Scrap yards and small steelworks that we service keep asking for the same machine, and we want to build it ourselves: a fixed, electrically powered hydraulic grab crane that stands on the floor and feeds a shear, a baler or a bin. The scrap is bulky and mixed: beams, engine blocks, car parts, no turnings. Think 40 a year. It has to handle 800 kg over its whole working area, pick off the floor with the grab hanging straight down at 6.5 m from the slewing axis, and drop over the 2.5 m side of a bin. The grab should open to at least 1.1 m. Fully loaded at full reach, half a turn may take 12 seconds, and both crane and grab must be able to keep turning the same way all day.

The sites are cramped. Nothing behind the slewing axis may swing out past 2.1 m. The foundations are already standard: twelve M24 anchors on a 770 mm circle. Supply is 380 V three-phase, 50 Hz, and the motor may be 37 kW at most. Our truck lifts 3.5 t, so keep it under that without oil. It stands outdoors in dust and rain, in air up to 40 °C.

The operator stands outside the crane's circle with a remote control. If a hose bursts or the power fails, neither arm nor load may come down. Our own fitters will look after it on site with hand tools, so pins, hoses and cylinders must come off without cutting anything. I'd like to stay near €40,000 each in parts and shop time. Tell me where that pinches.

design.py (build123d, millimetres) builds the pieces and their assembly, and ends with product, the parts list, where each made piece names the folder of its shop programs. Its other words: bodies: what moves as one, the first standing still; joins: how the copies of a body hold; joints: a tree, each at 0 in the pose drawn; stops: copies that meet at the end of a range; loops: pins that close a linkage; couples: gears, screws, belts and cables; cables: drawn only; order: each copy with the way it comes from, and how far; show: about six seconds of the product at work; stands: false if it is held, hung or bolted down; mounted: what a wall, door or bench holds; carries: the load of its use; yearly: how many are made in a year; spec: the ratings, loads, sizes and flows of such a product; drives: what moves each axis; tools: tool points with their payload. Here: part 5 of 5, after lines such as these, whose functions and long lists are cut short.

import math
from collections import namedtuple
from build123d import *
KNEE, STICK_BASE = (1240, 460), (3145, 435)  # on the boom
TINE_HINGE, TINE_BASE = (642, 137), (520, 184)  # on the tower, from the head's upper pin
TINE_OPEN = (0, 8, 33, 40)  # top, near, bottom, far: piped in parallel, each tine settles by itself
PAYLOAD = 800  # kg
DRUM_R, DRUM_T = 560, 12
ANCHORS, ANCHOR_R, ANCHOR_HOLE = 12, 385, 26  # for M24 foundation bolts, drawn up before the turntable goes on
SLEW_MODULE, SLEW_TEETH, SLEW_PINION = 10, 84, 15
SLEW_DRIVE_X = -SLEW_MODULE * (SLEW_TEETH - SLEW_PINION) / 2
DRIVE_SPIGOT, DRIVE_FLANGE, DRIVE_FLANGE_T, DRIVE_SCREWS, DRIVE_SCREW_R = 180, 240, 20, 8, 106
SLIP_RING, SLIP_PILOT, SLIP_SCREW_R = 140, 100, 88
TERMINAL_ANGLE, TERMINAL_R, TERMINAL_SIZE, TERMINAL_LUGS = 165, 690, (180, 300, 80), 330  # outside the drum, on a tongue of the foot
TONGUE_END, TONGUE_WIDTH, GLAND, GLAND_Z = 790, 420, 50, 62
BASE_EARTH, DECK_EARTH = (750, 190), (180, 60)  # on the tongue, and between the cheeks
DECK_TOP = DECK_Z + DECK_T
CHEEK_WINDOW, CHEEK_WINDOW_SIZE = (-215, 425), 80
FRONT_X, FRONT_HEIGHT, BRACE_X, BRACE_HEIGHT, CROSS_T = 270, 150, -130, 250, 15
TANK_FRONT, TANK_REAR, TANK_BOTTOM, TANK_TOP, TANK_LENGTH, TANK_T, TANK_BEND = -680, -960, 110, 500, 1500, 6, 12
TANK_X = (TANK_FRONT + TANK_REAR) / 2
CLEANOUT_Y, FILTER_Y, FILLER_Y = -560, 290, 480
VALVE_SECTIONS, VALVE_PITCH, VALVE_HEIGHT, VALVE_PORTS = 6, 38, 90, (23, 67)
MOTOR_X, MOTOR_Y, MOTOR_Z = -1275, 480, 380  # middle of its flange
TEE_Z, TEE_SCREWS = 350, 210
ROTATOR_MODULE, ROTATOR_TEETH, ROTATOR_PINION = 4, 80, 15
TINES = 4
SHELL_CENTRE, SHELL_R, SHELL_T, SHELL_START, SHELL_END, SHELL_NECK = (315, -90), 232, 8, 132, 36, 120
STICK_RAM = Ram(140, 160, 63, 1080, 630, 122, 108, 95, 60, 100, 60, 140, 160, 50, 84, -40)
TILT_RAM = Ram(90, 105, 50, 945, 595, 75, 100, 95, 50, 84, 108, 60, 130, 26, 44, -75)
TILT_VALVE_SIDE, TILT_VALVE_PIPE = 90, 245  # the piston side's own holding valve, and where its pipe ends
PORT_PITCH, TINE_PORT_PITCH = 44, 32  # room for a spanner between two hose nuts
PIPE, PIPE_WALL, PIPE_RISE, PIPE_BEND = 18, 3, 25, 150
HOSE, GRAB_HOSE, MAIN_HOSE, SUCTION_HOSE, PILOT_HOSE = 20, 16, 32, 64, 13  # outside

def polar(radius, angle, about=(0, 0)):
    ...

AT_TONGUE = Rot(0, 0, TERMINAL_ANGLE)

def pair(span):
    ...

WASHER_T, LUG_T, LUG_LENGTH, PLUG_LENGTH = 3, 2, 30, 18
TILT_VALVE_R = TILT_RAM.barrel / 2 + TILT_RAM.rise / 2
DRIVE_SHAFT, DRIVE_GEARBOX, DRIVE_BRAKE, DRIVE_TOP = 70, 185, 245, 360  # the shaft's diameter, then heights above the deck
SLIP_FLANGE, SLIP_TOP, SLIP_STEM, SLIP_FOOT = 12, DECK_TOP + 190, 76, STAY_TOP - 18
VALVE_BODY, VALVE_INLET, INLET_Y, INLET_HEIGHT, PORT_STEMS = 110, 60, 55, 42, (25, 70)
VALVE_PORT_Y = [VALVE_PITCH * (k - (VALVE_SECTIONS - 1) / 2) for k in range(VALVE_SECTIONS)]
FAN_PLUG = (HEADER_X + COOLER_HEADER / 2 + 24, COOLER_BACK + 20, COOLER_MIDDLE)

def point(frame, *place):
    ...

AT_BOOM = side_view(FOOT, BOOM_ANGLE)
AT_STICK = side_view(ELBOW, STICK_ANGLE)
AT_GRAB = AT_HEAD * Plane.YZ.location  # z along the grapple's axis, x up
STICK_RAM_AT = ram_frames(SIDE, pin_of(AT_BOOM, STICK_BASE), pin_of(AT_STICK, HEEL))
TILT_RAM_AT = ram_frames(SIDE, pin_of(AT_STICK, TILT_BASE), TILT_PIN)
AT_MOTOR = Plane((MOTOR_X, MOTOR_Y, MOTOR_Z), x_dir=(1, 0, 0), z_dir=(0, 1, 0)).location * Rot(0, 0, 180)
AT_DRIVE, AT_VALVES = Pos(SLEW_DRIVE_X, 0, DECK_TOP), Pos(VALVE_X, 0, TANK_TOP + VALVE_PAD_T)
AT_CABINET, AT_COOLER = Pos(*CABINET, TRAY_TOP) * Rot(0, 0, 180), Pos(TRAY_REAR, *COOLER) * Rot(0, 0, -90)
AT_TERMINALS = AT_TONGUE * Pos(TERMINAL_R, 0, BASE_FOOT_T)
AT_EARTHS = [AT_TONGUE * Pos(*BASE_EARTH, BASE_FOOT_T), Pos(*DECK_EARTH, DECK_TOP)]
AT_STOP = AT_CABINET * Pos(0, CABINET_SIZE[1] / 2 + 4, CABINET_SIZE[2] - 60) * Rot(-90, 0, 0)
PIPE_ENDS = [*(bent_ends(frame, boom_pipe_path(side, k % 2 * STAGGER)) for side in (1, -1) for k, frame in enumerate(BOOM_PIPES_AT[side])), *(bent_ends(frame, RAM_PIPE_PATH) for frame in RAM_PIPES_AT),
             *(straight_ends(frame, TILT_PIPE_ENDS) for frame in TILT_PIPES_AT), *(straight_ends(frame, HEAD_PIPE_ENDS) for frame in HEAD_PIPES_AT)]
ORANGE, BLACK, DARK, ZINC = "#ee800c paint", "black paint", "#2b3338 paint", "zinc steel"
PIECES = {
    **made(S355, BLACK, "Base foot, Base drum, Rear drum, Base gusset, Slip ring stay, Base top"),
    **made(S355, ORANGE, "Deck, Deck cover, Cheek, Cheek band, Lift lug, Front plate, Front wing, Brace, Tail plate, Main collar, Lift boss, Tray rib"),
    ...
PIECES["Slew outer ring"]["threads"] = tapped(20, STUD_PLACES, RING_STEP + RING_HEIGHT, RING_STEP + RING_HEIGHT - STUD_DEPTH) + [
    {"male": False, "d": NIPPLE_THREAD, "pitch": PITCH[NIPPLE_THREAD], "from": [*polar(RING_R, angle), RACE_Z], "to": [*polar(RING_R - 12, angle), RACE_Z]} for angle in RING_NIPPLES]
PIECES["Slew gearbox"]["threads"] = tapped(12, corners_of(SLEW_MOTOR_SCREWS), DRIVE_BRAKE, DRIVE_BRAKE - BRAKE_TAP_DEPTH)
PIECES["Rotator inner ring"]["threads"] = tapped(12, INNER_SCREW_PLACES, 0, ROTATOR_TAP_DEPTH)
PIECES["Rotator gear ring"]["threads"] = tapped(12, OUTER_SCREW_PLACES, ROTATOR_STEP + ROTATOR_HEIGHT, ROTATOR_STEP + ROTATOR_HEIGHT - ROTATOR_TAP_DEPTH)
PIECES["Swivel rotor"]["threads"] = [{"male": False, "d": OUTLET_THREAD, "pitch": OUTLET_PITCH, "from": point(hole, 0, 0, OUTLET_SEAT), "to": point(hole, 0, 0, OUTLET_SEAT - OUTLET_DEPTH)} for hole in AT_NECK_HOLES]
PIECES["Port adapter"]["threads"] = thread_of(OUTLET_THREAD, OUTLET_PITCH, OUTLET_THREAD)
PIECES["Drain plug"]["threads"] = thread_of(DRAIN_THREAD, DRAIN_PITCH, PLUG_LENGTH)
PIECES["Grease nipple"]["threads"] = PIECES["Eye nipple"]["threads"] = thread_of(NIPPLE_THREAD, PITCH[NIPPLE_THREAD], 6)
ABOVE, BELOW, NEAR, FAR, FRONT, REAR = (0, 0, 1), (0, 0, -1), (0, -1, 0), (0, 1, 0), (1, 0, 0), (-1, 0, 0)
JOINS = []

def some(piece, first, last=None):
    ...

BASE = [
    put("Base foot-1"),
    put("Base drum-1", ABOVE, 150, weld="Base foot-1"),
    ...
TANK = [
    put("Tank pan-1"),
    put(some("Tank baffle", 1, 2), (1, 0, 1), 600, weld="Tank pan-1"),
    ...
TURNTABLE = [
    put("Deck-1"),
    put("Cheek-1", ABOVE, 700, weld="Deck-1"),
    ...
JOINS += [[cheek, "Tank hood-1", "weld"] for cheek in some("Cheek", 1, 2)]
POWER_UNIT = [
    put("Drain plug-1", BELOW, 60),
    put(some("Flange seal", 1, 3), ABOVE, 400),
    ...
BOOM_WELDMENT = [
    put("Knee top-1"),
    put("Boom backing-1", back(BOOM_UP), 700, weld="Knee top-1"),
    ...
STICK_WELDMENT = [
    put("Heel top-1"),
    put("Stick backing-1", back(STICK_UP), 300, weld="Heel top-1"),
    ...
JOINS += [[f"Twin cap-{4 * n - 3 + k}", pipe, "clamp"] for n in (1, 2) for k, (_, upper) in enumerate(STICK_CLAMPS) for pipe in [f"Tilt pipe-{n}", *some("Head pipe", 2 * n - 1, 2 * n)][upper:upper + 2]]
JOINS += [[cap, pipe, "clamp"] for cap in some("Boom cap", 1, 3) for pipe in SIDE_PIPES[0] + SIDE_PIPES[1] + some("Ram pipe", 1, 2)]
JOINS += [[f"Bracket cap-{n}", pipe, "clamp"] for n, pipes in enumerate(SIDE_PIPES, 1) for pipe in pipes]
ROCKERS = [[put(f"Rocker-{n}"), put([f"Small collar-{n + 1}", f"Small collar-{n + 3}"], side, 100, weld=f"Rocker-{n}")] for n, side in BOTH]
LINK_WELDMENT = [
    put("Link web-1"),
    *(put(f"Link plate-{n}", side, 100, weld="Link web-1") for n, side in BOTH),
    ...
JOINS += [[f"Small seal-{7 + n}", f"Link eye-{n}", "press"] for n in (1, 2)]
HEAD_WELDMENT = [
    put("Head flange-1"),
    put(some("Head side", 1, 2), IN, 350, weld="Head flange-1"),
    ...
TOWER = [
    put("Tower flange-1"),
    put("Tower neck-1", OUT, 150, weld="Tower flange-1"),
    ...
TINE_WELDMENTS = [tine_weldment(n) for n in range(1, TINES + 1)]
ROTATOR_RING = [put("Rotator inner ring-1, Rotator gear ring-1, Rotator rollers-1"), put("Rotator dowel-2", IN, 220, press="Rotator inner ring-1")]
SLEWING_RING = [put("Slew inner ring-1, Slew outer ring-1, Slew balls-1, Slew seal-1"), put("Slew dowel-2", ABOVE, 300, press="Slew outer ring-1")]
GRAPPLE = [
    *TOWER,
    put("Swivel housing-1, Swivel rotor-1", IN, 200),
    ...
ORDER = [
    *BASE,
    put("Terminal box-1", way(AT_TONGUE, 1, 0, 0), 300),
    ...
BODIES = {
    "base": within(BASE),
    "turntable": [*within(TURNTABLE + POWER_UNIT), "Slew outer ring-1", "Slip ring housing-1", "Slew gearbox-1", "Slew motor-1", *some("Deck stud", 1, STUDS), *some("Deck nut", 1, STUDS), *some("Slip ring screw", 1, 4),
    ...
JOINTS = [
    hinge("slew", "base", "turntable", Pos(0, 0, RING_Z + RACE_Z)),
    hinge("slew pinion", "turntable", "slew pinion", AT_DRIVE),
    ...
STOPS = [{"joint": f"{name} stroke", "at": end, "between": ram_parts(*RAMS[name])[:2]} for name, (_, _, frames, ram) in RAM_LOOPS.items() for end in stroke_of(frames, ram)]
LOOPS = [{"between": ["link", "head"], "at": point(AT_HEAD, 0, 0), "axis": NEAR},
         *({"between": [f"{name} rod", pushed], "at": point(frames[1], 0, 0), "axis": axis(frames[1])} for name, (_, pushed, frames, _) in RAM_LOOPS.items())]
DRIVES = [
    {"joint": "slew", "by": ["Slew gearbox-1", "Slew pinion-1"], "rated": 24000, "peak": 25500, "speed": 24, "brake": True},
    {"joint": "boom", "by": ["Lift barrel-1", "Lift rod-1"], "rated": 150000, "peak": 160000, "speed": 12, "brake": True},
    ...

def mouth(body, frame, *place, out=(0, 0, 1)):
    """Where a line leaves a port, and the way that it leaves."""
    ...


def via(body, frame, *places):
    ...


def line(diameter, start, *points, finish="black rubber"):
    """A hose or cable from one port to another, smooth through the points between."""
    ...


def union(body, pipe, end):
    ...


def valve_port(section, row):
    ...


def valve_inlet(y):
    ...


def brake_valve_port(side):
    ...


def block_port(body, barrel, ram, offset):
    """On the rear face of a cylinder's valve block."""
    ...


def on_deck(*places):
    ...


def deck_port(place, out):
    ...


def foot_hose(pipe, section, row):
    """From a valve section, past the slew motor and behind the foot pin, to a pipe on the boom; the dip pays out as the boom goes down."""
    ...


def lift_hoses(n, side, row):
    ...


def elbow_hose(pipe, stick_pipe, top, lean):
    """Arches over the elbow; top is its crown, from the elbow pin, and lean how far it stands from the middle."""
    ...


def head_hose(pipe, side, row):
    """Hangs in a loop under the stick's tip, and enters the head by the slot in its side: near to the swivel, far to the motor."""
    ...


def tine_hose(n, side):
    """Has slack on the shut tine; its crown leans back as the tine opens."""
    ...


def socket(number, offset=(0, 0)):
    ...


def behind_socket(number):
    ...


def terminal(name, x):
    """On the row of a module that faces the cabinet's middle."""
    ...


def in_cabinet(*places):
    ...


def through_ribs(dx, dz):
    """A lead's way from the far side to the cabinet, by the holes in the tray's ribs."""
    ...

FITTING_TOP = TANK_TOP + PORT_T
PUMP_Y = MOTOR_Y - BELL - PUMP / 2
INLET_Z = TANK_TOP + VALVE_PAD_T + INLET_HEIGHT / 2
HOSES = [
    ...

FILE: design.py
    # the load-sensing line to the pump's regulator, and the leak oil from its case
    line(PILOT_HOSE, valve_inlet(0), *on_deck((TANK_REAR - 40, 0, INLET_Z)), deck_port((MOTOR_X + 55, PUMP_Y - 60, MOTOR_Z + 115), FRONT)),
    line(PILOT_HOSE + 3, deck_port((MOTOR_X + 95, PUMP_Y + 80, MOTOR_Z + 30), FRONT), *on_deck((-1075, 250, 450), (-990, 420, 525)), deck_port((TANK_X - 28, FILLER_Y, FITTING_TOP + 18), REAR)),
    # slew motor, the brake's own line, the drive's leak oil, and the tee block for the lift cylinders
    *(line(HOSE, valve_port(2, row), mouth("turntable", AT_DRIVE, -72, -12, DRIVE_BRAKE + 40 + PORT_PITCH * row, out=REAR)) for row in (0, 1)),
    line(PILOT_HOSE, brake_valve_port(1), *on_deck((-610, VALVE_PITCH, 600), (-530, VALVE_PITCH, 490)), mouth("turntable", AT_DRIVE, *polar(DRIVE_SPIGOT / 2 - 15, 155), DRIVE_BRAKE - 30, out=(*polar(1, 155), 0))),
    line(PILOT_HOSE, brake_valve_port(-1), *on_deck((-600, -VALVE_PITCH, 622), (-480, -VALVE_PITCH, 604)), mouth("turntable", AT_DRIVE, *polar(45, 205), DRIVE_TOP - 9, out=(*polar(1, 205), 0))),
    *(line(HOSE, valve_port(1, row), *on_deck((-540, -72 + 14 * row, 470 + 30 * row), (SLEW_DRIVE_X, -112, 425 + 25 * row), (BRACE_X, -84, 375 + 25 * row), (30, -90, 365 + 25 * row)),
           deck_port((FRONT_X - 50, -PORT_PITCH * (1.5 - row), TEE_Z + 10), REAR)) for row in (0, 1)),
    *(lift_hoses(n, side, row) for n, side in enumerate((-1, 1)) for row in (0, 1)),
    # to the boom's pipes: tilt, grip, grip; tilt, rotate, rotate; stick, stick
    *(foot_hose(pipe, *port) for pipe, port in enumerate(((4, 0), (0, 1), (0, 0), (4, 1), (5, 1), (5, 0), (3, 1), (3, 0)))),
    *(line(HOSE, union("boom", 6 + k, 1), *via("boom", AT_BOOM, (STICK_BASE[0] - 260 + 25 * k, STICK_BASE[1] + 80 - 15 * k, 8 - 34 * k), (STICK_BASE[0] - 130 + 20 * k, STICK_BASE[1] + 145 - 24 * k, -20 - 34 * k)),
           block_port("stick barrel", STICK_RAM_AT[0], STICK_RAM, -pair(PORT_PITCH)[k]), finish=ORANGE) for k in (0, 1)),
    *(elbow_hose(*hose) for hose in ((0, 8, (45, 410), 140), (1, 10, (85, 385), 165), (2, 11, (30, 375), 195), (3, 9, (90, 400), 190), (4, 12, (175, 350), 275), (5, 13, (160, 320), 290))),
    line(HOSE, union("stick", 8, 1), *via("stick", AT_STICK, (1790, 125, 125), (1930, 140, 135), (1990, 205, 118)), mouth("tilt barrel", TILT_RAM_AT[0] * Rot(TILT_VALVE_SIDE, 0, 0), TILT_VALVE_PIPE, TILT_VALVE_R, 0, out=(1, 0.3, 0)), finish=ORANGE),
    line(HOSE, union("stick", 9, 1), *via("stick", AT_STICK, (1850, 128, -128), (1935, 190, -146), (1875, 258, -120)), mouth("tilt barrel", TILT_RAM_AT[0] * Rot(TILT_RAM.side, 0, 0), TILT_RAM.block + 15, TILT_RAM.barrel / 2 + TILT_RAM.rise, 0, out=(1, 0.5, 0.2)), finish=ORANGE),
    *(head_hose(10 + k, 1 - 2 * (k // 2), k % 2) for k in range(4)),
    *(tine_hose(n, side) for n in range(1, TINES + 1) for side in (1, -1)),
]

# The power cabinet stands on the floor, outside the grapple's circle, and is left out: lockable isolator, 100 A breaker with phase relay,
# contactor, 37 kW soft starter with overload relay, a 6 A breaker for the control feed, and the main stop button. With its isolator off, the whole crane is dead.
# Rails and their loads, each from that cabinet through the terminal box and the slip ring:
#   380 V three-phase and earth, 72 A: the electric motor; 4 x 25 mm2.
#     Earth: base and deck each have a strap of 16 mm2 to a bolt of their own, so that no fault current passes the slewing ring.
#   380 V, 2 A behind that 6 A breaker, and the two channels of the stop circuit: the control cabinet's breaker and stop relay; 7 x 1.5 mm2.
#   24 V, 20 A: the control cabinet's supply, with a fuse for each lead.
#     Twelve valve solenoids (six at a time) and the brake valve, 1.2 A each, and the pressure sensor: valve controller; one 18-core cable.
#     Cooler fans, 8.4 A; filter switch; oil level and temperature sensor: valve controller; a cable each.
#   The main stop button, the radio's, the one on the turntable for fitters, and the radio link lie in one circuit. When it opens, the contactor
#   and the solenoids' supply drop: the spools centre, the holding valves close, the slew runs down on its crossover relief, and the brake valve
#   vents the brake's line through an orifice, so that the brake closes after 1.5 s. No encoders: the operator steers by eye.
EARTH = "green plastic"
GLAND_R = DRUM_R - DRUM_T - 5
WIRES = [
    *(line(d, mouth("base", AT_TONGUE, GLAND_R, y, GLAND_Z, out=REAR), *via("base", AT_TONGUE, (ANCHOR_R, y + 55, GLAND_Z - 10), (180, y + 60, GLAND_Z - 10)), ("base", (x, -22, SLIP_FOOT), BELOW))
      for d, y, x in ((26, -8, -9), (12, 13, 14))),
    line(7, mouth("base", AT_TERMINALS, -60, TERMINAL_SIZE[1] / 2, 30, out=FAR), *via("base", AT_TERMINALS, (-35, BASE_EARTH[1], 18)), mouth("base", AT_EARTHS[0], -LUG_LENGTH, 0, 4.5, out=REAR), finish=EARTH),
    line(7, deck_port((*polar(SLIP_RING / 2, 20), DECK_TOP + 45), (*polar(1, 20), 0)), mouth("turntable", AT_EARTHS[1], -LUG_LENGTH, 0, 4.5, out=REAR), finish=EARTH),
    line(26, deck_port((*polar(SLIP_RING / 2, 160), 405), (*polar(1, 160), 0)), *on_deck((BRACE_X, 42, 412), (CHEEK_WINDOW[0] + 18, 92, CHEEK_WINDOW[1]), (CHEEK_WINDOW[0] - 5, 190, CHEEK_WINDOW[1] + 5), (-480, 400, 510), (-760, 630, 545), (-970, 740, 570)),
         mouth("turntable", AT_MOTOR, -230, 65, 290, out=(0, 1, 0))),
    line(12, deck_port((*polar(SLIP_RING / 2, 165), 365), (*polar(1, 165), 0)), *on_deck((BRACE_X, 35, 372), (CHEEK_WINDOW[0] - 5, 85, 398), (CHEEK_WINDOW[0] - 20, 160, 402), (-420, 290, 480), (-680, 378, 535), (-900, 385, 538), (-1005, 335, 490), (-1022, 240, 415)),
         *through_ribs(9, -5), *on_deck((-1110, -330, 397)), socket(0)),
    line(6, deck_port((TANK_X - 35, FILTER_Y - 30, FITTING_TOP + 60), (-0.9, -0.4, 0)), *on_deck((-945, 252, 560), (-1025, 230, 470)), *through_ribs(-5, 10), *on_deck((-1120, -255, 406)), socket(2, (6, 5))),
    line(6, deck_port((TANK_X - 30, FILLER_Y - 30, FITTING_TOP + 42), (-1, -1, 0)), *on_deck((-965, 350, 530), (-1035, 245, 420)), *through_ribs(-10, -3), *on_deck((-1130, -250, 398)), socket(2, (-4, 6))),
    line(12, socket(1), *on_deck((-1170, -270, 420), (-1085, -105, 505), (-1000, -88, 580)), mouth("turntable", AT_VALVES, -VALVE_BODY / 2 - 50, VALVE_PORT_Y[0], VALVE_PORTS[1], out=REAR)),
    line(8, socket(2, (-2, -7)), *on_deck((-1265, -225, 415), (-1310, -185, 420), (-1520, -130, 370), (-1690, -90, 330)), mouth("turntable", AT_COOLER, *FAN_PLUG, out=FRONT)),
    # in the cabinet
    line(6, behind_socket(0), *in_cabinet((-85, 25, 250)), terminal("breaker", -8)),
    line(5, behind_socket(0), *in_cabinet((-30, 42, 270), (12, 25, 230)), terminal("relay", -6)),
    line(5, terminal("breaker", 8), *in_cabinet((-66, 25, 195)), terminal("supply", -15)),
    line(4, terminal("supply", 15), *in_cabinet((-2, 35, 195)), terminal("relay", 0)),
    line(4, terminal("relay", 6), *in_cabinet((35, 30, 200)), terminal("controller", -22)),
    line(5, mouth("turntable", AT_STOP, 0, 0, -4, out=(0, 0, -1)), *in_cabinet((12, 35, 225)), terminal("relay", 3)),
    *(line(8, behind_socket(k), *in_cabinet((0, -10 * k, 275), (50 + 12 * k, 22, 235)), terminal("controller", 20 * k - 20)) for k in (1, 2)),
]

product = {
    "name": "Stationary hydraulic grab crane",
    "yearly": 40,
    "pieces": PIECES,
    "bodies": BODIES,
    "joins": JOINS,
    "joints": JOINTS,
    "stops": STOPS,
    "loops": LOOPS,
    "couples": [
        {"follows": "slew pinion", "drive": "slew", "ratio": -SLEW_TEETH / SLEW_PINION, "between": ["Slew pinion-1", "Slew inner ring-1"]},
        {"follows": "rotator pinion", "drive": "rotator", "ratio": -ROTATOR_TEETH / ROTATOR_PINION, "between": ["Rotator pinion-1", "Rotator gear ring-1"]},
    ],
    "drives": DRIVES,
    "tools": [{"on": "Tower floor-1", "at": point(AT_GRAB, 0, 0, TINE_HINGE[0] + SHELL_CENTRE[0]), "payload_kg": PAYLOAD}],
    "carries": [{"on": some("Tine shell", 1, TINES), "newtons": round(9.81 * PAYLOAD)}],
    "cables": WIRES + HOSES,
    "order": ORDER,
    "stands": False,
    "mounted": ["Base foot-1"],
    "show": [
        {"move": {"boom": 32, "stick": -48, "tilt": -84, **{f"tine {n}": 62 - angle for n, angle in enumerate(TINE_OPEN, 1)}}, "seconds": 1.6},
        {"move": {"boom": 22, "rotator": 45}, "seconds": 0.8},
        {"move": {f"tine {n}": -angle for n, angle in enumerate(TINE_OPEN, 1)}, "seconds": 0.7},
        {"move": {"slew": 70, "boom": 45, "stick": -75, "tilt": -70, "rotator": 135}, "seconds": 1.7},
        {"move": {f"tine {n}": 62 - angle for n, angle in enumerate(TINE_OPEN, 1)}, "seconds": 0.6},
        {"move": {"slew": 0, "boom": 0, "stick": 0, "tilt": 0, "rotator": 0, **{f"tine {n}": 0 for n in range(1, TINES + 1)}}, "seconds": 1.6},
    ],
    # The oil, 135 L in the tank and 25 in the cylinders and lines, is not drawn
    "spec": {"grams": 3100000, "volts": 380, "watts": 37000, "mates": [["Base foot-1", f"PCD {2 * ANCHOR_R}"]],
             "loads": [{"in": pipe, "bar": 300} for pipe in ("Near boom pipe-1", "Ram pipe-1", "Head pipe-1")],
             "flows": [{"of": "oil", "bar": 280, "in": point(start, 0, 0, 35), "out": point(end, 0, 0, 35), "bore": PIPE - 2 * PIPE_WALL - 1} for start, end in PIPE_ENDS[8::2]]},
}
